We supply palletizing cells to makers of flat furniture and door panels, where two people now lift each panel off the line.
We need a six-axis palletizing robot arm, complete with its gripper and whatever it stands on. The control cabinet exists.

1. Payload 20 kg, gripper included. Panels weigh up to 8 kg.
2. Panels are smooth, 250 to 400 mm wide and 500 to 1,200 mm long; the 500 mm ones weigh up to 3.5 kg. They are gripped from above, carried at up to 2.5 g, and let go within 0.3 s.
3. Reach 1,811 mm to the wrist centre. Stacks rise from 150 to 1,700 mm above the floor, centred 1.2 m from the robot's axis. Alternate layers lie crosswise.
4. It serves stations spread over 300° around it, and swings a full load through 170° in 2 s.
5. It returns to a taught point within ±0.1 mm at the tool flange.
6. It bolts to four M20 floor anchors on a 420 mm square. Its foot fits in 560 x 560 mm, and everything together weighs at most 450 kg.
7. Other tools must fit: flange to ISO 9409-1-80-6-M8.
8. Supplies: 200 V three-phase drives, 1 kW on average; air at 6 bar through an 8 mm hose.
9. Dusty halls at 5 to 40 °C, IP54. A power failure must not let the load drop.
10. We build 1,500 a year. Factory cost should stay below €16,000 without the cabinet.
11. We machine castings and cut our own gears. We have no hypoid gear generator, and our tumbling machine takes small parts only.

**Design reasoning**

**How high the shoulder must stand**

The links are 150 mm from the base axis to the shoulder, 790 mm to the elbow, then 250 mm up and 835 mm forward to the wrist. √(250² + 835²) = 871.6 mm, and 150 + 790 + 871.6 = 1,811.6 mm.

The gripper's cups lie about 353 mm below the wrist centre and its middle 173 mm nearer the robot. A panel at 1,700 mm therefore puts the wrist at 2,053 mm, and one at 150 mm puts it at 503 mm. With the shoulder 1,275 mm above the floor, these points are 1,449 and 1,446 mm from it, inside the 1,661 mm of the two links. So the arm, whose shoulder is 525 mm above its own foot, stands on a 750 mm pedestal.

**Choices weighed**

| Question | Alternative | Why it loses |
|---|---|---|
| Stand | Arm on the floor | The top panel needs 1,762 mm from the shoulder, even with the gripper turned outward |
| Lower arm | Fork with two bearings | Needs a second bearing and blocks the side where the cables cross the elbow |
| J5 and J6 motors | Behind the elbow, with nested shafts | The shafts would fill the 64 mm bore that the cables need |
| Wrist gearing | Hypoid pairs | No machine to cut them |
| Wrist gearing | Three more bought precision reducers | Works against the cost aim |
| Gripper | Open cups | A 500 mm panel covers at most 42 of 86; the rest would leak |

**Torque, axis by axis**

J1 to J3 use bought cycloidal reducers, whose main bearings also carry the arm. J1 and J3 are hollow for the cables, so a 24:84 spur stage brings in the offset motor. J2's cables loop past outside, so its motor sits on the axis.

| Axis | Ratio | Rated / peak, N m | Motor torque needed at rated / available, N m | Motor speed, rpm |
|---|---|---|---|---|
| J1 | 126 | 980 / 2,450 | 7.8 / 11 | 4,095 |
| J2 | 161 | 1,370 / 3,000 | 8.5 / 11 | 4,696 |
| J3 | 147 | 490 / 1,200 | 3.3 / 4 | 4,410 |
| J4 | 70.2 | 100 / 150 | 1.4 / 1.91 | 4,211 |
| J5 | 70.4 | 100 / 180 | 1.4 / 1.91 | 4,226 |
| J6 | 43.2 | 30 / 70 | 0.7 / 1.91 | 3,961 |

These are before gear losses; the motors may turn at 5,000 rpm. J6's speed is with J5 at rest: J5 turns J6's gears too, and both at full speed could ask for about 6,550 rpm, so the controller slows them together to keep J6's motor within 5,000.

A further 20 kg hung on the gripper would ask an estimated 1,394 N m of J2 and 495 N m of J3, just over their ratings. The gripper therefore counts toward the 20 kg. Gripper and panel ask an estimated 67 N m of J5 at rest and 180 N m at a level 2.5 g, which is all of its peak. Square to their lever, 2.5 g asks 2.5 x 67 N m and their weight 20 x 9.81 x 0.173 = 34 N m more, about 200 N m in all. Sideways, the panel's centre lies up to 0.40 m from J4's axis and the gripper's about 0.29 m, so 2.5 g asks 24.5 x (8 x 0.40 + 12 x 0.29) = 164 N m of J4, more than its peak of 150. Turned sideways for a crosswise layer, their weight adds up to 34 N m, which makes 198.

For the 170° swing, J1 accelerates for a third of the time, to 127.5° a second: 3.3 rad/s². With an estimated 250 kg m² at full stretch, that is about 830 N m.

**A wrist without hypoid gears**

Each wrist axis has a spur stage, then a hobbed seven-tooth helical pinion at 45° on a milled spiral face gear. The pinion passes beside the face gear's axis. J6 adds a mitre pair whose last gear is hollow, round a 50 mm passage. Picked shims, and at J6's face gear a ground spacer, set the backlash. Flank pressure is estimated at 1,400 to 1,460 MPa at the peak torques of J4 and J5, so these pairs need a life test.

J4 turns on an 80 x 165 mm crossed roller bearing. J5 and J6 each have one of 55 x 120 mm, and the head hangs from one side. One J4 seal runs on a steel race shrunk 0.05 mm tight on its 110 mm aluminium boss. Cooling by 20 °C costs 11 x 10⁻⁶ x 110 x 20 = 0.024 mm of that grip.

**Structure**

The lower arm's waist is about 129 x 83 mm with 7 mm walls. As a rectangular tube it sees 3,000 N m / 94,600 mm³ = 32 MPa at J2's peak, and somewhat more with its rounded corners.

The pedestal column is a 260 mm square tube with 10 mm walls. An assumed 6 kN m at its foot tilts its top by 0.2 mrad, or 0.4 mm at full reach. Stiffness sets its size.

**Gripper**

Two rails carry 86 cups of 11 N, each of which shuts when uncovered. With an assumed friction of 0.5, (946 − 78) x 0.5 = 434 N hold a panel that pushes sideways with 8 x 2.5 x 9.81 = 196 N. For release, 0.27 l at −0.7 bar needs 0.19 l of air, which takes 0.19 s at 60 l/min. The frame hangs on a bracket at 40° to the flange.

**Ends of travel**

J1 has two steel stop blocks whose teeth bend in a crash and are then renewed. J2 and J3 swing a cast lug between polyurethane buffers. At J2, (3,000 + 1,200) N m / 0.15 m = 28 kN, or 14 MPa on a 50 mm buffer.

**Pieces and processes at 1,500 a year**

| Pieces | Material | Process | What it asks of the shape |
|---|---|---|---|
| Base, turret | Cast iron | Sand casting, milling | At least 1.2° of draft, 3 to 5 mm of stock |
| Lower arm | Ductile iron | Sand casting, milling | Three core openings, plugged later |
| Elbow, forearm, wrist housing, head | Aluminium A356 | Sand casting, milling | One core each |
| Motor covers | ABS | Vacuum forming | 3 mm wall, 3° draft |
| Pinions and spur gears | 16MnCr5 | Turning, hobbing, carburising | Room for the hob to run out |
| Face and mitre gears | 16MnCr5 | Milling, press quenching, lapping | Kept in pairs |
| Tool flange | 42CrMo4 | Turning, grinding | Hard seal lands |
| Cable brackets, cover plates | S355 | Laser, bending | Tapped tabs, tie notches |
| Pedestal | S235 | Sawing, laser, welding | Top ground after welding |
| Gripper beams, rails | 6063-T6 | Extrusion, sawing | Constant section |

The cost aim decides for sand castings over machining from solid, and for formed covers over injection moulds. Castings too large for tumbling have their edges broken on the mill.

**Cables and air**

Power, signal and air enter at a plate on the base. The harness rises through J1's pipe, loops past J2, runs under a duct on the lower arm, crosses J3 on its axis and ends in sockets behind J4. A second harness starts there and goes on through J4. Loose turns take up the twist of J1, J4 and J6. The forearm is open at its mouth, so its motors are IP67.

**Assembly and service**

Base, first reducer and turret are joined off the pedestal, then set on two dowels and four M16 screws. J2, the lower arm, the elbow and the forearm follow. The wrist is built on the bench and slides into the forearm with both motors; it comes out the same way, on four M8 screws. Harnesses go in before the covers. Every gear case has fill and drain plugs.

**Check against the brief**

The changes named in this table are not yet in the model: it still has the present reducers and motors at J1 and J2 and the present gears at J4 and J5, and it lacks the air receiver and its non-return valve.

| Need | Verdict |
|---|---|
| 20 kg payload, 8 kg panel | To be tested by weighing: gripper about 12 kg + 8 kg = 20 kg, with nothing to spare; any excess must come off its beams and rails |
| Carrying at 2.5 g | Missed: with the heaviest panel, in the worst directions J4's peak torque allows about 1.8 g and J5's about 2.2 g, and J1's gives about 1.8 g at full stretch, or 2.0 g without a panel. Upward it is less: the 250 kg m², less about 50 for the turret and the shoulder's 150 mm offset, leave 200 at J2, which also bears 1,200 N m of weight and so gives (3,000 − 1,200) / 200 x 1.66 = 15 m/s², about 1.5 g. The full 2.5 g takes 250 x 24.5 / 1.81 = 3,384 N m at J1 and 200 x 24.5 / 1.66 + 1,200 = 4,152 N m at J2, so before release both need a larger reducer and a larger motor that the existing cabinet can feed, and J4 and J5 need stronger gears, or the buyer's word is needed that 1.5 g will do; J3 is still to be worked out at 2.5 g |
| Short and long panels | Met by calculation: 434 N against 196 N for 8 kg on all cups, and (440 − 34) x 0.5 = 203 N against 86 N for 3.5 kg on 40 cups; friction to be tested |
| Release in 0.3 s | 0.19 s calculated; to be tested |
| Reach, stack heights | Met: 1,811 mm; both heights within the links |
| Crosswise layers | To be tested: J4, J5 and J6 must turn together, and the long frame turns right round only with the wrist straight, so a path clear of the arm must first be worked out |
| 300° | Met: 340° |
| 170° in 2 s | Met by estimate: 830 of J1's 2,450 N m, 127.5 of its 195° a second; to be tested |
| ±0.1 mm | To be tested. There are no encoders at the outputs, and J6 keeps about 10 minutes of arc of play. The play of all six axes is still to be added up at the flange; if it is too large, the wrist gears must be shimmed closer, and J1 to J3 need reducers and spur gears with less play |
| Anchors, foot, mass | Met: 420 mm square, 500 x 500 mm within 560 x 560, 379 kg estimated of 450, which leaves 71 kg for the changes named here |
| Tool flange | Met: tools centre in the 50 mm bore or on the rim, which is ground to 100 h8 between its scallops; as turned, it could be 0.3 mm too large for such a tool, or as much too small |
| Supplies | Voltage and air connection met: 200 V motors, 8 mm union for 10 bar. Not shown: the ejector's air flow through that hose, and the 1 kW average, to be worked out from the working cycle and tested |
| 5 to 40 °C, IP54 | To be tested |
| Holding without power | Met by estimate for the arm at rest: brakes hold 1,932 N m at J2, 661 at J3 and 141 at J5, against weights of 1,200, under 495 and 67. In a downward run J2's has only 1,932 − 1,200 = 732 N m left to stop the arm, which from 175° a second runs on for 3.05² x 200 / (2 x 732) = 1.27 rad, or 73°. J2's larger motor therefore needs a stronger brake too, and a power failure at full speed is to be tested. The vacuum ejector's supply valve is open without current, so the panel stays held while there is air. Missed for the panel if the compressor stops too: before release, an air receiver behind a non-return valve must feed the hose, large enough to last until the panel is taken off, which is still to be worked out from the ejector's air consumption; it costs floor space, and is to be tested with mains and compressor off |
| €16,000 | Not costed: pieces and bought units must be priced before release; castings, formed covers and our own wrist gears serve it |
| Our machines | Met: no hypoid gears |

design.py (build123d, millimetres) builds the pieces and their assembly, and ends with product, the parts list, where each made piece names the folder of its shop programs. Its other words: bodies: what moves as one, the first standing still; joins: how the copies of a body hold; joints: a tree, each at 0 in the pose drawn; after: joints that move first; loops: pins that close a linkage; couples: gears, screws, belts and cables; order: each copy with the way it comes from, and how far; show: about six seconds of the product at work; stands: false if it is held, hung or bolted down; mounted: what a wall, door or bench holds; yearly: how many are made in a year; spec: the ratings, loads, sizes and flows of such a product; drives: what moves each axis; tools: tool points with their payload; harnesses: wires and cables with their ends, holds and runs, cut to length; tolerances: datums, sizes and fits that matter, by piece. Part 1 of 5:

FILE: design.py
"""Six-axis hollow-wrist handling robot, 20 kg, 1811 mm reach, on its pedestal with a vacuum frame.

Each link is drawn in its own frame: x forward, y to the robot's left, z up.
An outline is a list of corners (x, y, radius), anticlockwise: a belt drawn round those circles.
"""
import math
from bisect import bisect
from collections import namedtuple
from functools import cache
from itertools import accumulate

from build123d import *


Reducer = namedtuple("Reducer", "od pilot case_holes case_screw case_pin out_d out_holes out_screw out_pin ratio hollow")
Motor = namedtuple("Motor", "side flange pilot pilot_high holes screw screw_length stator brake length shaft reach key")
RollerRing = namedtuple("RollerRing", "bore od wide race inner_holes outer_holes")
TaperBearing = namedtuple("TaperBearing", "number bore od wide cone cup roller rollers angle lean apex slant")
Spur = namedtuple("Spur", "module teeth shift od backlash helix", defaults=(0,))
Crown = namedtuple("Crown", "teeth offset inside od high web bearing_at")
Panel = namedtuple("Panel", "outline windows taps folds", defaults=((), (), ()))
Fold = namedtuple("Fold", "x y heading wide angle panel")
Sheet = namedtuple("Sheet", "thick radius panel")
Shell = namedtuple("Shell", "corners rim crown edge facets")
Plug = namedtuple("Plug", "od long thread")
Buffer = namedtuple("Buffer", "d long thread stud")
Stop = namedtuple("Stop", "centre swing lug_angle lug_half radius y buffer")
Cut = namedtuple("Cut", "kind plane where size depth")


def polar(radius, angle, centre=(0, 0)):
    return centre[0] + radius * math.cos(math.radians(angle)), centre[1] + radius * math.sin(math.radians(angle))


def bolt_circle(diameter, count, start=0, centre=(0, 0)):
    return tuple(polar(diameter / 2, start + 360 * k / count, centre) for k in range(count))


def grid(xs, ys):
    return tuple((x, y) for x in xs for y in ys)


def oblong(x0, x1, y0, y1, r=0):
    return [(x0 + r, y0 + r, r), (x1 - r, y0 + r, r), (x1 - r, y1 - r, r), (x0 + r, y1 - r, r)]


def disc(diameter, centre=(0, 0)):
    return [(*centre, diameter / 2)]


def discs(diameter, centres):
    return [disc(diameter, centre) for centre in centres]


def peaked(x0, x1, y0, y1, r):
    """An oblong whose upright sides lean in from the line y = 0: draft."""
    corners, lean = oblong(x0, x1, y0, y1, r), (y1 - r) * math.tan(math.radians(DRAFT))
    return [*corners[:2], (x1 + lean, 0, 0), *corners[2:], (x0 - lean, 0, 0)]


def tongue(wide, long, r=3, ties=()):
    """A pair of notches keeps each cable tie in its place."""
    notch = [(0, -TIE_NOTCH / 2), (TIE_NOTCH_DEEP, -TIE_NOTCH / 2), (TIE_NOTCH_DEEP, TIE_NOTCH / 2), (0, TIE_NOTCH / 2)]
    edge = [*((wide / 2 - deep, tie + along, 0) for tie in ties for deep, along in notch), (wide / 2 - r, long - r, r)]
    return [(-wide / 2, 0, 0), (wide / 2, 0, 0), *edge, *((-x, y, radius) for x, y, radius in edge[::-1])]


# ---------------------------------------------------------------- Sizes

SHOULDER = (150, 525)
LOWER_ARM = 790
ELBOW_RISE = 250
FOREARM = 835
FLANGE_REACH = 100
SWING, LEAN, ELBOW_DROP, WRIST_BEND = -30, 17, 16, 97
J2_TRAVEL, J3_TRAVEL = (-100, 160), (-215, 80)

# Shop practice
CENTRE = ((0, 0),)
STOCK, END_STOCK = 3, 5  # on cast faces that are machined; at the parting, on those that it crosses
DRAFT = 1.5
LEAD_IN = 0.5
EDGE_BREAK = 1  # at 45 degrees, round plates and machined faces that a hand meets
LIP_RAMP, LIP_RISE = 3.5, 2  # a seal's lip rides up a cone of this length, and this much on its diameter, to a hard, ground land
PLAY = 0.04  # comes off a small spigot's diameter
PILOT_PLAY = 0.08  # h7 pilots over 120 across in their H8 seats
JOURNAL_GRIP, DOWEL_GRIP, HUB_GRIP = 0.01, 0.02, 0.02  # interference on an m5 journal, of a dowel, and of a hub that is shrunk on
RACE_GRIP = 0.05  # a steel race that is shrunk on aluminium stays tight in the cold
DOWEL_PLAY, DOWEL_SLIDE = 0.02, 1  # a dowel is tight in one piece, and slides into a hole or slot of the one that it locates
SHIM = 0.5  # the middle one of a set in steps of 0.02, picked at assembly for the backlash of each ring and mitre gear
PLUG_THREAD = (12, 1.5)  # DIN 906
AIR_THREAD = (9.73, 0.907)  # G1/8
TIE_NOTCH, TIE_NOTCH_DEEP, TIE_PITCH = 7, 3, 18  # two ties anchor a flexing loop on a tongue
COARSE = {3: 0.5, 4: 0.7, 5: 0.8, 6: 1, 8: 1.25, 10: 1.5, 12: 1.75, 16: 2}
CLEAR = {3: 3.4, 4: 4.5, 5: 5.5, 6: 6.6, 8: 9, 10: 11, 12: 13.5, 16: 18}
CAP_HEAD = {3: (5.5, 2.5), 4: (7, 3), 5: (8.5, 4), 6: (10, 5), 8: (13, 6), 10: (16, 8), 12: (18, 10), 16: (24, 14)}

# Pedestal
PEDESTAL_HIGH = 750
COLUMN_SIDE, COLUMN_WALL, COLUMN_CORNER = 260, 10, 20  # its seam stays clear of the threads and dowels in the top plate
FLOOR_SIDE, FLOOR_THICK = 500, 20
TOP_SIDE, TOP_THICK = 370, 24.5
COLUMN_LONG = PEDESTAL_HIGH - FLOOR_THICK - TOP_THICK
ANCHOR_HOLES, ANCHOR_D = grid((-210, 210), (-210, 210)), 22
FOOT_PINS, FOOT_PIN, FOOT_PIN_DEEP = ((0, -158), (0, 158)), 10, 12
VENT, PEDESTAL_STUD = 60, (-80, TOP_THICK / 2)
GUSSET_OUT, GUSSET_HIGH, GUSSET_THICK = 105, 130, 10

# Cycloidal reducers, from the face that bolts to the gear case
CASE_LONG, LINK_FACE, CARRIER_FACE, SPIGOT_HIGH = 70, 75, 79, 5
J1_REDUCER = Reducer(250, 196, bolt_circle(226, 15, 180)[1:], 10, polar(113, 0), 180, bolt_circle(140, 12, 15), 12, polar(70, 0), 36, True)
J2_REDUCER = Reducer(244, 196, bolt_circle(222, 12, 15), 10, polar(111, 0), 180, bolt_circle(140, 12, 15), 12, polar(70, 0), 161, False)
J3_REDUCER = Reducer(220, 180, bolt_circle(202, 12, 180)[1:], 8, polar(101, 105), 150, bolt_circle(118, 12, 15), 8, polar(59, 0), 42, True)
CLOCK_PIN, CLOCK_PIN_DEEP = 8, 8
J1_OUTLET, J1_OUTLET_D, J1_DRAIN = polar(70, 270), 6, (0, 234)  # old grease leaves under the discs, through carrier and base to a screw plug

# AC servo motors, from the flange's face
LARGE_MOTOR = Motor(130, 14, 110, 5, bolt_circle(145, 4, 45), 8, 25, 120, 160, 195, 24, 42, (8, 7, 18))
ELBOW_MOTOR = Motor(90, 10, 80, 5, bolt_circle(100, 4, 45), 6, 20, 92, 122, 148, 16, 42, (5, 5, 16))
WRIST_MOTOR = Motor(60, 8, 50, 3, bolt_circle(70, 4, 45), 5, 14, 104, 138, 161, 14, 25, (5, 5, 14))
SOCKET_HIGH = 14
POWER_PLUG, ENCODER_PLUG, PLUG_NUT = Plug(28, 52, 23), Plug(16, 40, 12), 7  # M23 x 1 and M12 x 1 coupling nuts
WRIST_SOCKETS = ((0, 10), (0, -10))

# Spur stage of J1 and J3, and J2's input gear, from the reducer's face
GEAR_CASE, CHAMBER_D, CHAMBER_DEEP, PINION_ROOM, PINION_ROOM_DEEP = 60, 177, 40, 58, 53
J1_SEAT_DEEP = GEAR_CASE - PINION_ROOM_DEEP + 1  # the reducer's seat breaks cleanly into the pinion's room
CENTRE_GEAR, INPUT_PINION, SUN_GEAR = Spur(2, 84, 0, 172, 0.06), Spur(2, 24, 0, 52, 0.06), Spur(1.25, 18, 0, 25, 0.06)
MOTOR_OFFSET = CENTRE_GEAR.module * (CENTRE_GEAR.teeth + INPUT_PINION.teeth) / 2
CENTRE_GEAR_AT, CENTRE_GEAR_WIDE, CENTRE_GEAR_WEB, CENTRE_GEAR_BORE, CENTRE_GEAR_RIM = 20, 16, 6, 70, 148
CENTRE_GEAR_HOLES = bolt_circle(83, 6)
PINION_SEAT, PINION_WIDE = 21, 22  # the seat is the motor shaft's shoulder
SUN_HUB_D, SUN_HUB, SUN_SOCKET, SUN_STEM_D, SUN_LONG, SUN_WIDE = 40, 34, 28, 19, 79, 20
PIPE_OD, PIPE_BORE, PIPE_LONG, PIPE_FLANGE_D, PIPE_FLANGE = 60, 54, 131, 88, 4
PIPE_HOLES, PIPE_WAY, PIPE_ROOM = bolt_circle(76, 4, 45), 64, 92
PIPE_SEAL = (PIPE_OD, 80, 8)
BUNG_AT, BUNG_THICK, BUNG_HOLES = 53, 10, ((0, 16, 14), (0, -12, 19))

# Wrist pinion sets, along the pinion from its front bearing
# Two teeth share the load: 1400 to 1460 MPa on the flanks at the peak torque of J5 and J4, under 1200 at their rated torque
OFFSET_PINION = Spur(2, 7, 0.7, 26.6, 0, -45)
CROWN_TIP, CROWN_ROOT, CROWN_BACKLASH, CROWN_FLOOR = 9.3, 13.7, 0.08, 2.1  # tip and root lie so far from the pinion's axis
SPUR_WHEEL, J5_WHEEL = Spur(0.7, 88, -0.35, 62.5, 0.03), Spur(0.7, 116, -0.35, 82.1, 0.03)
FAST_GEAR, SLOW_GEAR = Spur(0.7, 16, 0.35, 13.1, 0.03), Spur(0.7, 12, 0.35, 10.2, 0.03)
PINION_BEARING = TaperBearing(30202, 15, 35, 11.75, 11, 10, 4.7, 14, 13.1, 11, -58, 65)
PINION_SPAN, PINION_TEETH, PINION_WAY, PINION_CLEAR = 42, 23, 30, 29
CUP_SHOULDER = PINION_BEARING.wide - PINION_BEARING.cup
SPUR_FLOOR = PINION_SPAN - CUP_SHOULDER
CUP_NIP = 0.04  # the spacer is ground to suit its bore and cups: the rear cup stands so far proud, and the keeper clamps it
PINION_STACK = PINION_SPAN + CUP_NIP
WHEEL_HUB_D, WHEEL_LONG, WHEEL_WIDE, WHEEL_KEY, WHEEL_ROOM, WHEEL_WASHER = 24, 22, 8, (5, 5, 18), 66, (6.4, 22, 3)
WHEEL_STAGGER, J5_WHEEL_ROOM, J5_WHEEL_ROOM_DEEP = 16, 86, 36  # J5's wheel passes over J6's
PULLER_BOSS_D, PULLER_BOSS, WHEEL_PULLERS = 44, 6, bolt_circle(33, 2, 90)  # two M5 for a puller, in a soft boss behind the teeth
SPUR_CASE, MOTOR_PLATE = 105, 12
J4_SPUR_CASE = SPUR_CASE - WHEEL_STAGGER
MOTOR_GEAR_HUB_D, MOTOR_GEAR_HUB, MOTOR_GEAR_SOCKET, MOTOR_GEAR_KEYWAY, MOTOR_GEAR_AT = 24, 23, 20, 14.5, 5
MOTOR_GEAR_STEM_D, MOTOR_GEAR_NECK, MOTOR_GEAR_WIDE, MOTOR_GEAR_ROOM = 16, 8, 10, 26
SLOW_GEAR_LONG = MOTOR_GEAR_HUB + MOTOR_GEAR_NECK + MOTOR_GEAR_WIDE
FAST_GEAR_LONG = SLOW_GEAR_LONG + WHEEL_STAGGER
RUN_OUT_FROM, RUN_OUT_KNEE, RUN_OUT_TO, RUN_OUT_KNEE_D = 19, 24, 27, 10  # two cones from the short gear's hub to its neck, clear of a 22 mm hob
KEEPER_D, KEEPER_BORE, KEEPER_HOLES = 42, 31, ((-24, 0), (24, 0))
J4_CROWN, J5_CROWN, J6_CROWN = Crown(67, 20, 158, 176, 21, 10, 93), Crown(51, 20, 116, 144, 18.5, 9, 76), Crown(55, 25, 124, 142, 12, 7, 76)
CROWN_SKIRT, CROWN_LAND, CROWN_RAMP = 2, 7, 6  # the seal's lip passes clear of the teeth and rides up a ramp to its land
J4_BEARING = RollerRing(80, 165, 22, 124, bolt_circle(97, 10, 18), bolt_circle(148, 10, 18))
WRIST_BEARING = RollerRing(55, 120, 15, 85, bolt_circle(65, 12), bolt_circle(105, 8))
J4_SEAL, J4_INNER_SEAL, J5_SEAL, J6_SEAL, SLEEVE_SEAL = (180, 196, 8), (120, 136, 7), (148, 162, 7), (75, 90, 7), (54, 66, 7)
SEAL_RACE = (110, J4_INNER_SEAL[0], 30)

# Mitre pair of J6, from the wrist centre
MITRE_MODULE, MITRE_TEETH, MITRE_FACE, MITRE_PRESSURE = 2.5, 36, 8, 22.5  # straight stub teeth
MITRE_TIP, MITRE_ROOT, MITRE_BACKLASH, MITRE_DISH, MITRE_DISH_D, MITRE_BACK = 2, 2.7, 0.04, 47, 74.4, 54
MITRE_BEARING = TaperBearing(32005, 25, 47, 15, 15, 11.5, 5.2, 19, 16, 14, -65, 74.3)
MITRE_SEAT, MITRE_SPAN, MITRE_SHOULDER_D, MITRE_KEY, MITRE_KEY_AT = 56, 44, 35, (8, 7, 25), -120
CARTRIDGE_FLANGE, CARTRIDGE_BORE = 5, 41
J6_HUB_D, J6_HUB, J6_HUB_INSIDE, PINION_STAGGER = 40, 3, 28, 5  # each pinion passes clear of the other's ring gear
J6_PULLERS = bolt_circle(56, 2, 90)  # two M8 for a puller that bears on the shaft's end: 9 kN draw the ring gear off
MITRE_HOLES = bolt_circle(65, 6, 15)
END_WASHER_D, END_WASHER, HUB_PLATE_D, HUB_PLATE_THICK = 32, 3, 36, 6

# Base
FOOT_SIDE, FOOT_THICK, FOOT_HIGH, FOOT_CORNER = 343, 22, 24, 24
FOOT_HOLES = grid((-149, 149), (-149, 149))
FOOT_DOWELS, BASE_JACKS = (*grid((-163, 163), (-110, 110)), *grid((-110, 110), (-163, 163))), bolt_circle(168, 6)
BASE_HIGH, BASE_WALL, BASE_CEILING = 250, 14, 224
BASE_BOTTOM, BASE_TOP = (144, 86), (135, 95)  # half width, corner radius
PANEL_AT, PANEL_HALF, PANEL_LOW, PANEL_HIGH = -148, 75, 32, 240
PANEL_WINDOW = oblong(-56, 56, 44, 219, 12)
PANEL_HOLES = grid((-66, 66), (44, 136, 228))
POWER_INLET, SIGNAL_INLET, AIR_INLET, EARTH_STUD, BATTERY_BOX = (0, 194), (-28, 146), (16, 152), (42, 146), (16, 84)
POWER_HOLES, SIGNAL_HOLES, BATTERY_HOLES = ((-42, 0), (42, 0)), ((-21, 0), (21, 0)), ((0, -35), (0, 35))
HOOD_LOCKS, BASE_TIE, BASE_TIE_HIGH = ((0, -24), (0, 24)), -34, 131
BASE_BRACKET_HOLES, BASE_NOTCHES = grid((BASE_TIE,), (70, 94)), (97, 97 + TIE_PITCH)
STRAP_STUD, FOOT_STUDS, FOOT_STUD_FACE = (-52, 108), grid((-52, 20, 90), (FOOT_THICK / 2,)), -169  # earth terminals, each on bare metal
TOOTHED_WASHERS = {5: (5.3, 10, 0.6), 6: (6.4, 11, 0.7)}  # DIN 6798 A, drawn pressed flat
RATING_PLATE_AT, RATING_PLATE_HALF = (-26, 79), (35, 15)
PANEL_THICK, INLET_OUT, INLET_IN, HOOD_PLUG, BATTERY_SIDE, BATTERY_DEEP = 5, 12, 22, 44, 58, 54
BOARD_SIDE, BOARD_THICK, BOARD_HOLES, BOARD_STAND = 54, 1.6, grid((-22, 22), (-22, 22)), 5

# Stops meet 1 to 2 degrees past the range. J1's ductile teeth bear the drive's peak torque, bend in a crash and are then renewed
STOP_RADIUS, STOP_LONG, STOP_THICK, STOP_FOOT, STOP_TOOTH, STOP_HIGH = 137, 74, 20, 16, 20, 46
STOP_TENON, STOP_SLOT_DEEP = 24, 8  # the tenon takes the blow off the screws
STOP_HOLES = grid((STOP_RADIUS,), (-25, 25))
J1_STOP_ANGLE = 135
# At J2 and J3 a lug of the lower arm swings between two buffers on a cast abutment. Peak torque and weight press them with 14 and 10 MPa;
# squeezed by half they take 980 and 380 J, a loaded run at full speed, and J3 then stands 1 degree short of the hub
J2_BUFFER, J3_BUFFER = Buffer(50, 50, 10, 15), Buffer(40, 30, 8, 14)
J2_STOP = Stop(SHOULDER, (-J2_TRAVEL[1], -J2_TRAVEL[0]), 90, 10, 150, -111, J2_BUFFER)
J3_STOP = Stop((0, 0), J3_TRAVEL, 285, 9, 140, -90, J3_BUFFER)
OVERRUN, LUG_DEEP, LUG_CORNER = 1, 48, 6
ARM_LUG_BACKING = [(-78, 112, 12), (24, 112, 12), (24, 166, 12), (-78, 166, 12)]

# Turret
TURRET_FOOT = BASE_HIGH + LINK_FACE
DECK = TURRET_FOOT + GEAR_CASE
CASE_RIGHT = -55
CASE_LEFT = CASE_RIGHT + GEAR_CASE
DECK_PLAN = [(0, 0, 136), (-128, 84, 52), (-83, 0, 100), (-128, -84, 52)]
DECK_SIDE, DECK_HOLES = 133, [J1_REDUCER.case_holes[k] for k in (1, 2, 9, 12)]
SHOULDER_WALL = [(70, 352, 20), (140, 358, 26), (207, 397, 24), (*SHOULDER, 123), (29, 456, 16)]
ABUTMENT_FOOT = [(6, 346, 10), (110, 346, 10)]
CABLE_ROOM = [(-22, DECK + 13, 8), (26, DECK + 13, 8), (7, 440, 8), (-22, 440, 8)]  # over the pipe, between abutment and parting
LIFTING_LUG, LIFTING_EYE = polar(146, 62, SHOULDER), 16
LUG_RIGHT, LUG_LEFT = -20, CASE_LEFT - 3
DECK_BRACKET_HOLES = ((-118, 338), (-22, 338))
J1_PORT, J2_PORTS = (-56, 354), (polar(80, 15, SHOULDER), polar(80, 270, SHOULDER))
HOOD_FRAME_HOLES = (polar(92, 148, SHOULDER), polar(92, 172, SHOULDER), polar(92, 32, SHOULDER))
STAY_AT, STAY_WIDE, STAY_HOLES = (146, 409), 20, ((0, -36), (0, -52))

# Formed covers: side view, the y of rim and crown, edge radius, and facets as (point, outward direction)
SHELL_WALL, SHELL_DRAFT, TAB_THICK, TAB_RADIUS, COVER_WASHER = 3, 3, 5, 7.5, 1
HOOD_TOP, HOOD_STEP, HOOD_REAR, HOOD_FRONT = 654, 628, -202, 260
HOOD_SIDE = [(HOOD_REAR, 378), (0, 336), (160, 330), (HOOD_FRONT, 448), (HOOD_FRONT, HOOD_STEP), (85, HOOD_STEP), (5, HOOD_TOP),
             (-160, HOOD_TOP), (HOOD_REAR, 600)]
HOOD_SEAM = CASE_LEFT + TAB_THICK / 2
HOOD = Shell(HOOD_SIDE, HOOD_SEAM + 0.25, 240, 22, [((0, 240, 594), (0, 1, 2.6)), ((0, 240, 388), (0, 1, -1.1)), ((135, 240, 0), (1, 1.8, 0)),
                                                    ((128, 240, 440), (1, 1.5, -0.85)), ((-170, 240, 0), (-1.4, 1, 0)),
                                                    ((HOOD_FRONT - 2, 24, 0), (1, 0.2, 0))])
HOOD_BACK = Shell(HOOD_SIDE, HOOD_SEAM - 0.25, -84, 22, [])
HOOD_BACK_FRONT, HOOD_BACK_LOW = 14, DECK + 5
HOOD_OPENING, HOOD_NOTCH = oblong(-190, 146, 310, DECK + 8, 11), oblong(-54, 40, 370, 490, 16)
COVER_TOP, COVER_LOW, COVER_REAR, COVER_FRONT = -4, -164, -212, -28
ELBOW_COVER = Shell([(-160, COVER_LOW), (COVER_FRONT, COVER_LOW), (COVER_FRONT, COVER_TOP), (-135, COVER_TOP), (COVER_REAR, -62), (COVER_REAR, -128)],
                    CASE_LEFT + 1, 164, 24, [((-150, 164, 0), (-1, 0.6, 0))])
COVER_NOTCH = oblong(-20, 153, -82, -45, 11)
J4_COVER_FROM, J4_COVER_TO = 58, 336
J4_COVER = Shell([(-54, 20), (54, 20), (54, 140), (44, J4_COVER_TO), (-44, J4_COVER_TO), (-54, 140)], -70, 47, 18, [((0, 47, 216), (0, 1, 0.65))])

# Lower arm: rows of (height, rear, front, right, left, fullness, parting)
ARM_FACE = CASE_RIGHT - LINK_FACE
ARM_LEFT, ARM_PARTING, ARM_RIGHT, ARM_WALL = -145, -186, -228, 7
ARM_ROWS = [(z, rear, front, ARM_RIGHT, ARM_LEFT, 5, ARM_PARTING) for z, rear, front in
            ((-126, -126, 126), (60, -110, 144), (130, -64, 154), (200, -16, 152), (290, 8, 143), (430, -4, 125), (620, -40, 101),
             (710, -76, 96), (LOWER_ARM + 95, -95, 95))]
ARM_CORE_ROWS = [(118, -62, 152, *ARM_ROWS[0][3:]), *ARM_ROWS[3:7], (706, -72, 96, *ARM_ROWS[0][3:])]
CORE_HOLES, CORE_HOLE_D = ((72, 244), (54, 422), (32, 602)), 38
DRAIN_HOLES = [(x + side, z) for x, z in CORE_HOLES for side in (-8, 8)]
J2_DISH, J2_DISH_FLOOR, J3_DISH, J3_DISH_FLOOR = 198, -156, 150, -150
DUCT_AT, DUCT_SLANT, DUCT_LONG, DUCT_WIDE, DUCT_DEEP, DUCT_TONGUE = (56, 410), 7, 380, 36, 28, 45
DUCT_HOLES, DUCT_SEAT = grid((-33, 33), (-160, 160)), ARM_RIGHT - 2
DUCT_NOTCHES, ARM_STUD = (15, 15 + TIE_PITCH), (38, 300)  # the stud is the arm's earth terminal

# Elbow casing
J3_MOTOR_ANGLE, J4_SLANT = 36, 30
J3_MOTOR = polar(MOTOR_OFFSET, 180 + J3_MOTOR_ANGLE)
ELBOW_CASE = [(0, 0, 112), (*J3_MOTOR, 76)]
ELBOW_NECK = [(85, -20, 30), (122, 20, 30), (132, 215, 20), (10, 215, 20), (30, 95, 30)]
NECK_RIGHT, NECK_LEFT, NECK_SEAT = -50, 34, 32
NECK_POCKET, NECK_FLOOR = [(128, 45, 10), (126, 128, 12), (30, 132, 9), (0, 0, -122)], -1
ROLL_D, ROLL_REAR, ROLL_FRONT, ROLL_ROOM, ROLL_WEB, ROLL_CHAMBER, ROLL_BOSS_D, ROLL_WAY = 206, -12, 155, 174, 103, 115, 118, 64
J4_AT = 153  # the bearing's rear face
ROLL_COVER_HOLES, ROLL_JACKS = bolt_circle(190, 6, 30), bolt_circle(97, 5)
ROLL_SCREW_SEAT, SEAL_RACE_AT = 110, 122.5
ROLL_POWER, ROLL_SIGNAL, ROLL_AIR = (0, -45), (0, 45), (-45, 0)
J4_SEAT, J4_SPIGOT_D, J4_NECK_D, J4_CASE_FLOOR, J4_DRAIN = 20, 42, 66, 32, (0, 48)
J4_RELIEF, J4_RELIEF_D, J4_RELIEF_DEEP = (-1, -8), 16, 24  # a scallop in the ring gear's room ends the floor of the pinion housing's seat bluntly
J4_SEAT_HOLES = bolt_circle(54, 4, 45)
J4_PLATE_HOLES = tuple(polar(38, angle) for angle in (36, 88, -88, -36))
J4_DOWELS = (polar(38, 62), polar(38, -62))
J4_COVER_HOLES = grid((-12, 12), (67, 82))
COVER_PLATE_HOLES = (polar(62, 180, J3_MOTOR), polar(62, 270, J3_MOTOR))
J3_PORTS, J4_PORT = (polar(60, 108), polar(68, 285)), (126, ELBOW_RISE)
ELBOW_BRACKET_HOLES = ((28, 96), (28, 126))

# Forearm: rows of (distance, right, left, bottom, top, fullness, parting)
ROOT_AT, ROOT_OPENING, FOREARM_WALL, MOUTH_AT, BEAM_LEFT, BEAM_RIGHT = ROLL_FRONT + 1, 134, 6, 452, -28, -130
ROOT_RIM = 177
WRIST_JOINT = FOREARM - J5_CROWN.bearing_at - SPUR_CASE
FOREARM_END = WRIST_JOINT - MOTOR_PLATE
FOREARM_ROWS = [(ROOT_AT - END_STOCK, -91, 91, -91, 91, 2, 0), (205, -91, 91, -91, 91, 2, 0), (280, -108, 86, -92, 84, 2.3, 0),
                (370, -127, 82, -95, 82, 2.9, 0), (460, -129, 80, -98, 83, 3.3, 0), (530, -129, 70, -100, 85, 3.8, 0),
                (FOREARM_END - 12, -136, 60, -88, 86, 4.6, 0)]
WRIST_FLANGE = (-160, BEAM_LEFT, -91, 91, 14)
WRIST_BOLTS, WRIST_DOWELS = ((-41, 80), (-41, -80), (-147, 76), (-147, -76)), ((-112, 80), (-112, -80))
WRIST_PLATE_HOLES = ((-62, 81), (-62, -81), (-151, 52), (-151, -52))
MOTOR_OPENING, MOUTH = peaked(-108, -36, -68, 72, 6), [(-16, -42, 22), (16, 0, 52), (-16, 42, 22), (-40, 0, 0)]
HATCH, HATCH_OPENING = peaked(350, 596, -52, 52, 30), peaked(368, 578, -35, 35, 18)
HATCH_HOLES = (*grid((385, 473, 561), (-44, 44)), (359, 0), (587, 0))
STRAP_HOLES, STRAP_END, STRAP_TIES = ((524, 0), (564, 0)), 577, (360, 320)  # the conduit begins under the first tie
EQUIPMENT_HOLES, ROOT_HOLE_AT, ROOT_HOLE_ANGLE = grid((515, 570), (-68, 68)), 183, 240

# Wrist housing and head; sizes across are from the forearm's axis
J5_AT, J6_AT, HEAD_D, HEAD_SEAT, HEAD_ROOM, HEAD_FLOOR, HEAD_BACK = 64, 58, 130, 12, 96, 36.5, 27
WRIST_D, WRIST_LEFT, WRIST_RIGHT, WRIST_PARTING = 174, -76, -133, -100
WRIST_WEB, WRIST_CHAMBER_D, WRIST_BOSS_D, WRIST_FLANGE_THICK = (-102, -117), 145, 78, 14
J5_FACE = J5_AT + WRIST_BEARING.wide
J6_CROWN_AT = J5_FACE + SHIM + J5_CROWN.high + 2 * CROWN_TIP + PINION_STAGGER + J6_CROWN.high
WRIST_COVER_HOLES, WRIST_COVER_RIM, WRIST_COVER_HIGH = bolt_circle(160, 8), 5, 22
GASKET_SHEET, GASKET = 1, 0.8  # as cut, and as squeezed
# Oil goes in at the spur room and leaves beyond the ring gears and the mitre pair
SPUR_PORT, OIL_WAY, WEB_PORT_RADIUS, HEAD_PORT_AT = (682, -28), (-94, -3), 66, 52
NOSE_PORT_ANGLES, HEAD_PORT_ANGLES = (-67.5, 67.5), (157.5, 247.5)
HEAD_HOLE_AT, HEAD_HOLE_ANGLES = 36, (32, 58)  # for the user's hose clips
RETAINER_THICK, PASSAGE, FLANGE_D, FLANGE_THICK = 9, 50, 100, 17
SCALLOP_D = 10  # in the flange's rim, over each of the retainer's screws
TOOL_HOLES, TOOL_DOWEL = bolt_circle(80, 6, 30), polar(40, 0)  # ISO 9409-1-80-6-M8
TOOL_DOWEL_BORE, TOOL_DOWEL_REAMED, TOOL_DOWEL_DEEP = 8, 7.8, 10  # ISO 9409-1, jig-ground to size once the flange's lands are hard
CONDUIT_D, GLAND_HOLES = 35, ((0, -54), (0, 54))

# Vacuum frame, from the underside of the tool bracket
TOOL_TILT = LEAN + ELBOW_DROP + WRIST_BEND - 90
BRACKET_EDGE, BRACKET_WEB, BRACKET_FOOT, BRACKET_HALF = 58, 68, 100, 56
CHEEK_AT, CHEEK_THICK, CHEEK_HEEL, CHEEK_TOE, CENTRING_BORE, CENTRING_DEEP = 48, 4, -25, 125, 44, 5
BEAM_SIDE, FRAME_LONG, BEAM_Y = 30, 830, 55
END_CAP = 2  # covers a beam's sawn end
BEAM_LONG = FRAME_LONG - 2 * END_CAP
FRAME_HOLES = grid((-BEAM_Y, BEAM_Y), (-BEAM_Y, BEAM_Y))
POST_D, POST_LONG, POSTS_X = 16, 50, (-395, -150, 150, 395)
RAIL_LONG, RAIL_Y, RAIL_WIDE, RAIL_BODY, RAIL_HIGH, RAIL_LIP, RAIL_SKIRT, RAIL_BORE = 1080, 87, 20, 28, 46, 5, 2.5, 10.5
RAIL_TOP = -2 * BEAM_SIDE - POST_LONG
CUPS_X = tuple(24 * (k - 21) for k in range(43))  # 86 cups of 11 N: their friction holds an 8 kg panel twice over at 2.5 g
FITTINGS_X = (-510, -270, 270, 510)
GENERATOR_R, GENERATOR_AT, GENERATOR_BACK, GENERATOR_FRONT = 82, -30, -96, -136
GENERATOR_HOLES, GENERATOR_PORTS = grid((-30, 30), (-BEAM_SIDE / 2,)), (112, 146, 34, 68)
GENERATOR_SOLE, GENERATOR_FIELD = GENERATOR_AT - 45, [(-52, 0, 4), (52, 0, 4), (38, 20, 4), (-38, 20, 4)]
SWITCH_WINDOW, SILENCER_AT, SILENCER_D, SILENCER_LONG = oblong(-24, 24, -66, -40, 8), (-20, -118, -100), 20, 72


# ---------------------------------------------------------------- Frames

def frame(origin, z, x):
    return Plane(origin, x_dir=x, z_dir=z).location


def point(at, *xyz):
    return tuple((at * Pos(*xyz)).position)


def direction(at, *xyz):
    return tuple((at * Pos(*xyz)).position - at.position)


X, Y, Z = Vector(1, 0, 0), Vector(0, 1, 0), Vector(0, 0, 1)
FLIP, SQUEEZED = Rot(180, 0, 0), Pos(0, 0, (GASKET - GASKET_SHEET) / 2)
BASE = Pos(0, 0, PEDESTAL_HIGH) * Rot(0, 0, 180)
TURRET = BASE * Rot(0, 0, SWING)
ARM = TURRET * Pos(SHOULDER[0], 0, SHOULDER[1]) * Rot(0, LEAN, 0)
ELBOW = ARM * Pos(0, 0, LOWER_ARM) * Rot(0, ELBOW_DROP, 0)
FORE = ELBOW * Pos(0, 0, ELBOW_RISE)
WRIST = FORE * Pos(FOREARM, 0, 0)
HEAD = WRIST * Rot(0, WRIST_BEND, 0)
FLANGE = HEAD * frame((FLANGE_REACH, 0, 0), X, Y)

# Reducer seats, in turret and elbow: z points to the motor
J1_SEAT = Pos(0, 0, TURRET_FOOT)
J2_SEAT = frame((SHOULDER[0], CASE_RIGHT, SHOULDER[1]), Y, X)
J3_SEAT = frame((0, CASE_RIGHT, 0), Y, X) * Rot(0, 0, -J3_MOTOR_ANGLE)
BASE_STOP, TURRET_STOP = Pos(0, 0, BASE_HIGH) * Rot(0, 0, J1_STOP_ANGLE - 180), J1_SEAT * Rot(0, 0, J1_STOP_ANGLE) * FLIP
J1_MOTOR_SEAT = J1_SEAT * Pos(-MOTOR_OFFSET, 0, GEAR_CASE) * Rot(0, 0, 90)
J2_MOTOR_SEAT = J2_SEAT * Pos(0, 0, GEAR_CASE) * Rot(0, 0, 180)
J3_MOTOR_SEAT = J3_SEAT * Pos(-MOTOR_OFFSET, 0, GEAR_CASE) * Rot(0, 0, J3_MOTOR_ANGLE)
CHIN = Plane(HOOD.facets[3][0], z_dir=HOOD.facets[3][1])
STAY = frame((STAY_AT[0], CASE_LEFT, STAY_AT[1]), Y, CHIN.z_dir.cross(Y))


def pinion_frame(crown):
    """A pinion set in its ring gear's frame: z runs to the motor, x points at the teeth."""
    return frame((crown.bearing_at, -crown.offset, crown.high + CROWN_TIP), X, -Z)


def motor_spot(gear, wheel, angle):
    return polar(gear.module * (gear.teeth + wheel.teeth) / 2, angle)


# Ring gears, pinion sets and their motors, in elbow and forearm
J4_RING = Pos(J4_AT - SHIM, 0, ELBOW_RISE) * Rot(J4_SLANT, 0, 0) * frame((0, 0, 0), -X, -Z)
J5_RING = frame((FOREARM, -J5_FACE - SHIM, 0), -Y, -X)
J6_RING = frame((FOREARM, -J6_CROWN_AT, 0), Y, -X)
J4_SET, J5_SET, J6_SET = J4_RING * pinion_frame(J4_CROWN), J5_RING * pinion_frame(J5_CROWN), J6_RING * pinion_frame(J6_CROWN)
J4_MOTOR, J5_MOTOR, J6_MOTOR = motor_spot(SLOW_GEAR, SPUR_WHEEL, 180), motor_spot(SLOW_GEAR, J5_WHEEL, -27), motor_spot(FAST_GEAR, SPUR_WHEEL, 195)
WRIST_SETS = ((J5_SET, J5_MOTOR), (J6_SET, J6_MOTOR))


# ---------------------------------------------------------------- Features

def belt(corners):
    """Start, middle and end of the arc at each corner of an outline."""
    normals = [math.degrees(math.atan2(b[1] - a[1], b[0] - a[0]) - math.acos((a[2] - b[2]) / math.dist(a[:2], b[:2])))
               for a, b in zip(corners, [*corners[1:], corners[0]])]
    arcs = []
    for (x, y, r), before, after in zip(corners, [normals[-1], *normals], normals):
        sweep = (after - before) % 360 if r > 0 else -((before - after) % 360)
        arcs.append([polar(r, before + sweep * share, (x, y)) for share in (0, 0.5, 1)])
    return arcs


def outline(corners, plane=Plane.XY):
    with BuildSketch(plane) as sketch:
        if len(corners) == 1:
            with Locations(corners[0][:2]):
                Circle(corners[0][2])
        else:
            arcs = belt(corners)
            with BuildLine():
                for corner, arc, following in zip(corners, arcs, [*arcs[1:], arcs[0]]):
                    if corner[2]:
                        ThreePointArc(*arc)
                    Line(arc[2], following[0])
            make_face()
    return sketch.sketch


def grown(corners, by):
    return [(x, y, r + by) for x, y, r in corners]


def prism(corners, start, end, plane=Plane.XY, mode=Mode.ADD):
    """Extrudes an outline between two heights over a plane."""
    extrude(outline(corners, plane.offset(start)), end - start, dir=plane.z_dir, mode=mode)


def turned(profile, at=Location(), mode=Mode.ADD):
    """Revolves a half section of (radius, height) points about z."""
    revolve(outline([(r, z, 0) for r, z in profile], Plane(at * Plane.XZ.location)), Axis(at.position, direction(at, 0, 0, 1)), mode=mode)


def stepped(outside, inside=(), edge=LEAD_IN):
    """The half section of a round piece from rising steps of (diameter, from, to), with its outer corners chamfered, but for drilled holes."""
    low, high = outside[0][1], outside[-1][2]
    points = [(d / 2, z) for d, *ends in outside for z in ends] + [(d / 2, z) for d, *ends in inside or [(0, low, high)] for z in ends][::-1]
    points = [p for p, q in zip(points, [*points[1:], points[0]]) if p != q]
    section = []
    for a, b, c in zip([points[-1], *points], points, [*points[1:], points[0]]):
        convex = (b[0] - a[0]) * (c[1] - b[1]) > (b[1] - a[1]) * (c[0] - b[0])
        if convex and b[0] and (2 * b[0] > 8 or not inside) and min(math.dist(a, b), math.dist(b, c)) > 2 * edge > 0:
            section += [tuple(u + (v - u) * edge / math.dist(b, far) for u, v in zip(b, far)) for far in (a, c)]
        else:
            section.append(b)
    return section


def bush(bore, od, long, edge=LEAD_IN):
    return stepped([(od, 0, long)], [(bore, 0, long)], edge)


def slab(corners, right, left, edge=0, parting=0):
    """A cast body from its side view (x, z), drafted both ways from the parting, with rounded rims."""
    with BuildPart() as cast:
        for end in (right, left):
            if end != parting:
                with BuildPart() as half:
                    prism(corners, -parting, -end, Plane.XZ)
                    walls = [f for f in half.faces() if abs(f.normal_at().Y) < 0.5]
                    draft(walls, Plane((0, parting, 0), z_dir=(0, end - parting, 0)), DRAFT)
                    if edge:
                        fillet(half.edges().group_by(Axis.Y)[-1 if end > parting else 0], min(edge, abs(end - parting) - 1))
    return cast.part


def drafted(body, parting):
    """A body whose two ends, along the x of the parting plane, lean in both ways from that plane."""
    box = parting.to_local_coords(body).bounding_box()
    plan = oblong(round(box.min.X, 1) + 0.2, round(box.max.X, 1) - 0.2, box.min.Y - 20, box.max.Y + 20)
    with BuildPart() as trimmed:
        add(body)
        extrude(outline(plan, parting), max(box.max.Z, -box.min.Z) + 1, both=True, taper=DRAFT, mode=Mode.INTERSECT)
    return trimmed.part


def drum(diameter, start, end, at, edge):
    """A cast barrel about the z of a frame, with rounded rims."""
    with BuildPart() as barrel:
        prism(disc(diameter), start, end, Plane(at))
        fillet(barrel.edges().filter_by(GeomType.CIRCLE), edge)
    return barrel.part


def section(x, y0, y1, z0, z1, n, mid, slope):
    """A link's outline across x. n: 2 an ellipse, 6 nearly square. Both halves lean in from the parting, mid."""
    y, half, edges = (y0 + y1) / 2, (y1 - y0) / 2, []
    for high in (z1 - mid, z0 - mid):
        lean = min(slope * abs(high), 0.6 * half)
        turns = [k * math.pi / 400 for k in range(401)]
        rise = [abs(math.sin(t)) ** (2 / n) if 0 < k < 400 else 0 for k, t in enumerate(turns)]
        fine = [Vector(x, y + (half - lean * r) * math.copysign(abs(math.cos(t)) ** (2 / n), math.cos(t)), mid + high * r) for t, r in zip(turns, rise)]
        run = [0, *accumulate((b - a).length for a, b in zip(fine, fine[1:]))]
        spots = [(bisect(run, s := run[-1] * k / 12) - 1, s) for k in range(1, 12)]
        points = [fine[0], *(fine[i] + (fine[i + 1] - fine[i]) * ((s - run[i]) / (run[i + 1] - run[i])) for i, s in spots), fine[-1]]
        ways = [Vector(0, -lean, way * high).normalized() * (run[-1] / 12) for way in (1, -1)]
        edges.append(Edge.make_spline(points, ways, parameters=list(range(13)), scale=False))
    return Wire(edges)


def barrel_end(row, depth):
    """Rows that close a link round its joint."""
    x, y0, y1, z0, z1, n, mid = row
    y, rows = (y0 + y1) / 2, []
    for f in (0.12, 0.2, 0.3, 0.4, 0.5, 0.6, 0.7, 0.8, 0.87, 0.93, 0.97, 0.99, 1):
        thin = 1 - (1 - f) ** 4 * 1.3
        rows.append((x + depth * (1 - math.sqrt(1 - f * f)), y + (y0 - y) * f, y + (y1 - y) * f, mid + (z0 - mid) * thin, mid + (z1 - mid) * thin, n, mid))
    return rows


def even(rows, count):
    """Rows at even steps, on curves that pass through the given ones and never overshoot them."""
    steps = [math.hypot(b[0] - a[0], max(abs(v - u) for u, v in zip(a[1:5], b[1:5]))) for a, b in zip(rows, rows[1:])]
    rates = [[(v - u) / h for u, v in zip(a, b)] for a, b, h in zip(rows, rows[1:], steps)]
    slopes = [rates[0], *([2 * p * q / (p + q) if p * q > 0 else 0 for p, q in zip(a, b)] for a, b in zip(rates, rates[1:])), rates[-1]]
    spaced = []
    for i in range(count):
        s, k = i * sum(steps) / (count - 1), 0
        while k < len(steps) - 1 and s > steps[k]:
            s, k = s - steps[k], k + 1
        t, h = s / steps[k], steps[k]
        spaced.append([(1 + 2 * t) * (1 - t) ** 2 * a + t * (1 - t) ** 2 * h * p + t * t * (3 - 2 * t) * b + t * t * (t - 1) * h * q
                       for a, b, p, q in zip(rows[k], rows[k + 1], slopes[k], slopes[k + 1])])
    return spaced


def neighbours(rows):
    return zip([rows[0], *rows], rows, [*rows[1:], rows[-1]])


def hollow(rows, wall):
    """The rows of the room inside a wall."""
    return [(row[0], *(row[i] + wall * math.hypot(1, (b[i] - a[i]) / (b[0] - a[0])) * (1 if i % 2 else -1) for i in range(1, 5)), *row[5:])
            for a, row, b in neighbours(rows)]


def lofted(rows, count, plane=Plane.XY):
    """A smooth, drafted link through its rows."""
    slope = math.tan(math.radians(DRAFT))
    return Solid.make_loft([plane * section(*row, slope * min(math.hypot(1, max(abs(b[1] - a[1]), abs(b[2] - a[2])) / (b[0] - a[0])), 4))
                            for a, row, b in neighbours(even(rows, count))])


def shell_form(shell, wall=0):
    """The solid inside a formed cover's outer face, or with its wall, inside its inner face. It runs on past the rim."""
    out = math.copysign(1, shell.crown - shell.rim)
    with BuildPart() as form:
        with BuildSketch(Plane.XZ.offset(-shell.rim)):
            Polygon(*shell.corners, align=None)
            offset(amount=-shell.edge / math.cos(math.radians(SHELL_DRAFT)), kind=Kind.INTERSECTION)
        extrude(amount=abs(shell.crown - shell.rim) - shell.edge, both=True)
        draft([f for f in form.faces() if abs(f.normal_at().Y) < 0.5], Plane((0, shell.rim, 0), z_dir=Y * out), SHELL_DRAFT)
        for spot, way in shell.facets:
            split(bisect_by=Plane(spot, z_dir=way).offset(-shell.edge), keep=Keep.BOTTOM)
        offset(amount=shell.edge - wall, kind=Kind.ARC)
    return form.part


def formed(shell):
    """Adds a formed cover, trimmed at its rim."""
    add(shell_form(shell))
    add(shell_form(shell, SHELL_WALL), mode=Mode.SUBTRACT)
    split(bisect_by=Plane((0, shell.rim, 0), z_dir=(0, shell.crown - shell.rim, 0)))


class Side:
    """A face that is machined: the way it looks, and its coordinate. Points on it are (x, y), (x, z) or (y, z)."""

    def __init__(self, way, level, at=Location()):
        axis, across = {"X": (X, Y), "Y": (Y, X), "Z": (Z, X)}[way[1]]
        self.mirror = -1 if way in ("-X", "+Y", "-Z") else 1
        self.plane = Plane(at * frame(axis * level, axis if way[0] == "+" else -axis, across * self.mirror))

    def points(self, points):
        return [(u * self.mirror, *rest) for u, *rest in points][::self.mirror]

    def spots(self, points, lift=0):
        return [self.plane.location * Pos(u * self.mirror, v, lift) for u, v in points]

    def face(self, corners, stock=3 * STOCK):
        return Cut("face", self.plane.offset(stock), self.points(corners), None, stock)

    def pad(self, corners, stock=2 * STOCK):
        return Cut("pocket", self.plane.offset(stock), self.points(corners), None, stock)

    def pocket(self, corners, depth):
        return Cut("pocket", self.plane, self.points(corners), None, depth)

    def rim(self, diameter=None):
        """A chamfer round the face. With a diameter it starts on that circle, and runs out in the cast skin."""
        return Cut("rim", self.plane, CENTRE, diameter, STOCK + EDGE_BREAK if diameter else EDGE_BREAK)

    def spot_face(self, points, diameter, stock=2 * STOCK):
        return Cut("bore", self.plane.offset(stock), self.points(points), diameter, stock)

    def bore(self, diameter, depth, points=CENTRE):
        return Cut("bore", self.plane, self.points(points), diameter, depth)

    def seat(self, diameter, depth, points=CENTRE):
        return Cut("seat", self.plane, self.points(points), diameter, depth)

    def sink(self, points, diameter, rim):
        """A chamfer round a spot face whose rim stands so high."""
        return Cut("sink", self.plane.offset(rim), self.points(points), diameter, EDGE_BREAK)

    def ring(self, inner, outer, depth, points=CENTRE):
        return Cut("ring", self.plane, self.points(points), (inner, outer), depth)

    def seal_seat(self, inner, outer, depth):
        return Cut("seal", self.plane, self.points(CENTRE), (inner, outer), depth)

    def drill(self, points, diameter, depth):
        return Cut("drill", self.plane, self.points(points), diameter, depth)

    def ream(self, points, diameter, depth):
        return Cut("ream", self.plane, self.points(points), diameter, depth)

    def tap(self, points, thread, depth):
        return Cut("tap", self.plane, self.points(points), thread if isinstance(thread, tuple) else (thread, COARSE[thread]), depth)


def pilot_hole(cut):
    """Diameter and depth of the drill under a tap or reamer."""
    if cut.kind == "tap":
        return round(cut.size[0] - cut.size[1] + 0.001, 1), cut.depth + 3 * cut.size[1]
    return (round(cut.size - 0.2, 1), cut.depth + 1) if cut.kind == "ream" else (cut.size, cut.depth)


def cut_section(cut):
    """The half section that a round cut takes away."""
    if cut.kind in ("ring", "seal"):
        inner, outer = cut.size[0] / 2, cut.size[1] / 2
        mouth = [(outer, -LEAD_IN), (outer + LEAD_IN, 0)] if cut.kind == "seal" else [(outer, 0)]
        return [(inner, -cut.depth), (outer, -cut.depth), *mouth, (inner, 0)]
    r = (cut.size[0] if cut.kind == "tap" else cut.size) / 2
    if cut.kind == "bore":
        return [(0, -cut.depth), (r, -cut.depth), (r, 0), (0, 0)]
    if cut.kind == "rim":
        return [(r, 0), (r + cut.depth, -cut.depth), (r + cut.depth, 0)]
    if cut.kind == "sink":
        return [(0, -cut.depth), (r, -cut.depth), (r + cut.depth, 0), (r + cut.depth, 1), (0, 1)]
    if cut.kind == "seat":
        return [(0, -cut.depth), (r, -cut.depth), (r, -LEAD_IN), (r + LEAD_IN, 0), (0, 0)]
    drill, deep = pilot_hole(cut)
    step = [] if cut.kind == "drill" else [(drill / 2, -cut.depth), (r, -cut.depth)]
    return [(0, -deep - 0.3 * drill), (drill / 2, -deep), *step, (r, 0), (0, 0)]


def rim_of(skin, plane):
    """The outer edge of the largest face in a plane."""
    level = [face for face in skin.filter_by(GeomType.PLANE) if abs(plane.to_local_coords(face.center()).Z) < 0.001 and face.normal_at().dot(plane.z_dir) > 0.999]
    return max(level, key=lambda face: face.area).outer_wire()


def machine(cuts):
    """Takes faces, pockets, bores, holes and the edges of rims off the piece that is being built."""
    for cut in cuts:
        if cut.kind in ("face", "pocket"):
            prism(cut.where, -cut.depth, 0, cut.plane, Mode.SUBTRACT)
        elif cut.kind == "rim" and not cut.size:
            chamfer(rim_of(faces(), cut.plane).edges(), cut.depth)
        else:
            with BuildPart(mode=Mode.PRIVATE) as tool:
                turned(cut_section(cut))
            with Locations(*[cut.plane.location * Pos(*spot) for spot in cut.where]):
                add(tool.part, mode=Mode.SUBTRACT)


def through(points, diameter, plane=Plane.XY):
    """Plain holes right through the piece that is being built."""
    with Locations(*[plane.location * Pos(*spot) for spot in points]):
        Hole(diameter / 2)


def fold_line(fold):
    return Pos(fold.x, fold.y) * Rot(0, 0, fold.heading - 90)


def fold_centre(sheet, fold):
    return sheet.thick + sheet.radius if fold.angle > 0 else -sheet.radius


def panels(sheet, panel=None, at=Location()):
    """Each flat of a bent sheet, with its place."""
    panel = panel or sheet.panel
    found = [(panel, at)]
    for fold in panel.folds:
        centre = fold_centre(sheet, fold)
        found += panels(sheet, fold.panel, at * fold_line(fold) * Pos(0, 0, centre) * Rot(fold.angle, 0, 0) * Pos(0, 0, -centre))
    return found


def folded(sheet):
    """A sheet-metal piece: its flats with their holes, and the bends between them."""
    with BuildPart() as piece:
        for panel, at in panels(sheet):
            with BuildSketch(Plane(at)):
                add(outline(panel.outline))
                for window in [*panel.windows, *(disc(d, (x, y)) for x, y, d in panel.taps)]:
                    add(outline(window), mode=Mode.SUBTRACT)
            extrude(amount=sheet.thick, dir=Plane(at).z_dir)
            for fold in panel.folds:
                edge = at * fold_line(fold)
                strip = outline(oblong(-fold.wide / 2, fold.wide / 2, 0, sheet.thick), Plane(edge * Plane.XZ.location))
                revolve(strip, Axis(point(edge, 0, 0, fold_centre(sheet, fold)), direction(edge, fold.angle, 0, 0)), abs(fold.angle))
    return piece.part


def pitch_radius(gear):
    return gear.module * gear.teeth / 2 / math.cos(math.radians(gear.helix))


def twist(gear):
    """How far helical teeth turn along each mm, in radians."""
    return math.tan(math.radians(gear.helix)) / pitch_radius(gear)


def half_tooth(gear, radius, pressure=20):
    """Half the angle of an involute tooth at a radius, in radians."""
    slope = math.tan(math.radians(pressure))
    alpha = math.atan(slope / math.cos(math.radians(gear.helix)))
    here = math.acos(min(1, pitch_radius(gear) * math.cos(alpha) / radius))
    thick = math.pi / 2 + 2 * gear.shift * slope - gear.backlash / gear.module
    return thick / gear.teeth + math.tan(alpha) - alpha - math.tan(here) + here


def gear_outline(gear):
    """Involute teeth of 20 degrees, the first on +x."""
    root, tip, step = pitch_radius(gear) + gear.module * (gear.shift - 1.25), gear.od / 2, 360 / gear.teeth
    flank = [(r, math.degrees(half_tooth(gear, r))) for r in (root + (tip - root) * k / 12 for k in range(13))]
    edges = []
    for k in range(gear.teeth):
        rise, fall = ([Vector(polar(r, k * step + way * angle)) for r, angle in flank] for way in (-1, 1))
        edges += [Edge.make_spline(rise), Edge.make_three_point_arc(rise[-1], polar(tip, k * step), fall[-1]), Edge.make_spline(fall[::-1]),
                  Edge.make_three_point_arc(fall[0], polar(root, (k + 0.5) * step), polar(root, (k + 1) * step - flank[0][1]))]
    return Wire(edges)

def hobbed(gear, start, end):
    """Cuts the tooth gaps into the blank that is being built."""
    gaps = Pos(0, 0, start) * Face(Wire.make_circle(gear.od / 2 + 1), [gear_outline(gear._replace(od=gear.od + 0.1))])
    if gear.helix:
        add(Solid.extrude_linear_with_rotation(gaps, Z * start, Z * (end - start), math.degrees(twist(gear) * (end - start))), mode=Mode.SUBTRACT)
    else:
        extrude(gaps, end - start, dir=Z, mode=Mode.SUBTRACT)


def crown_flank(crown, below, side, radius):
    """The angle of a ring gear's flank at a radius: as far as a pinion's tooth sweeps at that depth below the pinion's axis."""
    angles, nose = [], crown.bearing_at - SHIM - PINION_TEETH
    for k in range(-100, 101):
        swing = math.acos(below / CROWN_ROOT) * k / 100
        place = math.asin((below * math.tan(swing) - crown.offset) / radius)
        tooth = swing - side * half_tooth(OFFSET_PINION, below / math.cos(swing)) - twist(OFFSET_PINION) * (radius * math.cos(place) - nose)
        angles.append(place - tooth * OFFSET_PINION.teeth / crown.teeth)
    return side * (max(side * angle for angle in angles) + CROWN_BACKLASH / 2 / radius)


def crown_gap_lines(crown, below):
    """Both flanks of one tooth gap at a depth, each as four points from the inside outward."""
    pairs = []
    for k in range(4):
        r = crown.inside / 2 - 0.5 + ((crown.od - crown.inside) / 2 + 1) * k / 3
        a, b = (crown_flank(crown, below, side, r) for side in (-1, 1))
        half = max(b - a, CROWN_FLOOR / r) / 2
        pairs.append([polar(r, math.degrees((a + b) / 2 + side * half)) for side in (-1, 1)])
    return list(zip(*pairs))


def crown_gap(crown):
    """One spiral tooth gap of an offset face gear, from the root up."""
    with BuildPart() as gap:
        for below in (CROWN_ROOT, CROWN_ROOT - 0.5, CROWN_ROOT - 1.1, CROWN_ROOT - 1.9, CROWN_TIP + 1.3, CROWN_TIP - 0.1):
            right, left = crown_gap_lines(crown, below)
            with BuildSketch(Plane.XY.offset(crown.high + CROWN_TIP - below)):
                with BuildLine():
                    Spline(*right)
                    Line(right[-1], left[-1])
                    Spline(*left[::-1])
                    Line(left[0], right[0])
                make_face()
        loft(ruled=True)
    return gap.part


def milled_teeth(gap, count):
    """Cuts a ring of tooth gaps into the blank that is being built."""
    with PolarLocations(0, count):
        add(gap, mode=Mode.SUBTRACT)


MITRE_CONE = MITRE_MODULE * MITRE_TEETH / math.sqrt(2)


def on_cone(distance, height):
    """Radius and height of a point so far along a mitre gear's pitch cone and, at the heel, so far above it."""
    lift = height * distance / MITRE_CONE
    return (distance + lift) / math.sqrt(2), -(distance - lift) / math.sqrt(2)


def mitre_flank(distance, height, side):
    """A point on a flank of the tooth gap on +x. The cone's apex is the origin, and the gear lies below it."""
    twin = Spur(MITRE_MODULE, MITRE_TEETH * math.sqrt(2), 0, 0, MITRE_BACKLASH)
    up, across = polar(MITRE_CONE + height, 180 / twin.teeth - math.degrees(half_tooth(twin, MITRE_CONE + height, MITRE_PRESSURE)))
    r, z = on_cone(distance, up - MITRE_CONE)
    return Vector(r, side * across * distance / MITRE_CONE, z)


def mitre_gap():
    heights, ends = [(2 * MITRE_TIP + 0.5) * k / 5 - MITRE_TIP for k in range(6)], []
    for distance in (MITRE_CONE - MITRE_FACE - 2, MITRE_CONE + 2):
        right, left = ([mitre_flank(distance, height, side) for height in heights] for side in (1, -1))
        root = Edge.make_three_point_arc(left[0], mitre_flank(distance, -MITRE_ROOT, 0), right[0])
        ends.append(Face(Wire([Edge.make_spline(right), Edge.make_line(right[-1], left[-1]), Edge.make_spline(left[::-1]), root])))
    with BuildPart() as gap:
        loft(ends, ruled=True)
    return gap.part


def keyway_top(shaft, key):
    """DIN 6885: how far the hub's keyway reaches from the axis."""
    return shaft / 2 + 0.4 * key[1] + 0.2


def hub_keyway(shaft, key, start, end):
    prism(oblong(0, keyway_top(shaft, key), -key[0] / 2, key[0] / 2), start, end, mode=Mode.SUBTRACT)


def key_outline(key):
    return [(0, (key[0] - key[2]) / 2, key[0] / 2), (0, (key[2] - key[0]) / 2, key[0] / 2)]


def shaft_keyway(shaft, key, height):
    return Side("+X", shaft / 2, Pos(0, 0, height)).pocket(key_outline(key), 0.6 * key[1])


def key_place(shaft, key, height):
    return frame((shaft / 2 - 0.6 * key[1], 0, height), X, Y)


# ---------------------------------------------------------------- Castings and milled housings

def square(half, r):
    return oblong(-half, half, -half, half, r)


def clocking(face, spot, pin=CLOCK_PIN, deep=CLOCK_PIN_DEEP, pilot=(0, 0)):
    """A slot that points at the pilot: the dowel in it sets the angle only."""
    angle = math.degrees(math.atan2(spot[1] - pilot[1], spot[0] - pilot[0]))
    return face.pocket([(*polar(end, angle, spot), (pin + DOWEL_PLAY) / 2) for end in (-DOWEL_SLIDE, DOWEL_SLIDE)], deep + 1)


def reducer_seat(at, reducer, deep=SPIGOT_HIGH + 1):
    face = Side("-Z", 0, at)
    return [face.seat(reducer.pilot, deep), face.tap(reducer.case_holes, reducer.case_screw, 1.5 * reducer.case_screw + 4), clocking(face, reducer.case_pin)]


def motor_seat(at, motor, room, deep):
    face = Side("+Z", 0, at)
    return [face.seat(motor.pilot, motor.pilot_high + 1), face.bore(room, deep), face.tap(motor.holes, motor.screw, motor.screw_length - motor.flange + 2)]


def gear_chamber(at):
    """The room of a centre gear, with the seat of the cable pipe's seal."""
    ceiling = Side("-Z", CHAMBER_DEEP, at)
    return [Side("-Z", 0, at).bore(CHAMBER_D, CHAMBER_DEEP), ceiling.bore(PIPE_WAY, GEAR_CASE - CHAMBER_DEEP + 2 * STOCK), ceiling.seat(*PIPE_SEAL[1:])]


def pinion_seat(at):
    """The cups of a pinion's two bearings sit in one bore, between a shoulder and a keeper."""
    floor = Side("+Z", SPUR_FLOOR, at)
    return [floor.bore(PINION_WAY, SPUR_FLOOR + PINION_TEETH + 2), floor.seat(PINION_BEARING.od, SPUR_FLOOR - CUP_SHOULDER), floor.tap(KEEPER_HOLES, 4, 10)]


def spur_room(at, motor, top):
    return Side("+Z", top, at).pocket([*disc(WHEEL_ROOM), *disc(MOTOR_GEAR_ROOM, motor)], top - SPUR_FLOOR)


def stop_seat(at):
    face, out, side = Side("+Z", 0, at), STOP_THICK / 2 + 6.5, STOP_TENON / 2 + 0.1
    return [face.pocket(oblong(STOP_RADIUS - out, STOP_RADIUS + out, -side, side, 6.2), STOP_SLOT_DEEP), face.tap(STOP_HOLES, 12, 22)]


def flank(centre, angle, out, aside):
    """A point so far out along a radius, and so far anticlockwise from it."""
    return polar(aside, angle + 90, polar(out, angle, centre))


def wedge(centre, angles, inner, outer, inset):
    """Four round corners, whose centres lie so far inside two radii."""
    return [(*flank(centre, angle, out, way * inset), LUG_CORNER) for angle, way in zip(angles, (1, -1)) for out in (inner, outer)[::way]]


def lug(stop, centre):
    reach = LUG_DEEP / 2 - LUG_CORNER
    return wedge(centre, (stop.lug_angle - stop.lug_half, stop.lug_angle + stop.lug_half), stop.radius - reach, stop.radius + reach, LUG_CORNER)


def lug_end(stop):
    return stop.y + stop.buffer.d / 2 - 1


def buffer_angles(stop):
    """The radii on which the free faces of the two buffers lie."""
    return stop.lug_angle + stop.swing[1] + stop.lug_half + OVERRUN, stop.lug_angle + stop.swing[0] - stop.lug_half - OVERRUN


def abutment(stop):
    return wedge(stop.centre, buffer_angles(stop), stop.radius - stop.buffer.d / 2 - 2, stop.radius + stop.buffer.d / 2, stop.buffer.long - END_STOCK + LUG_CORNER)


def abutment_end(stop):
    return stop.y - stop.buffer.d / 2 - 2
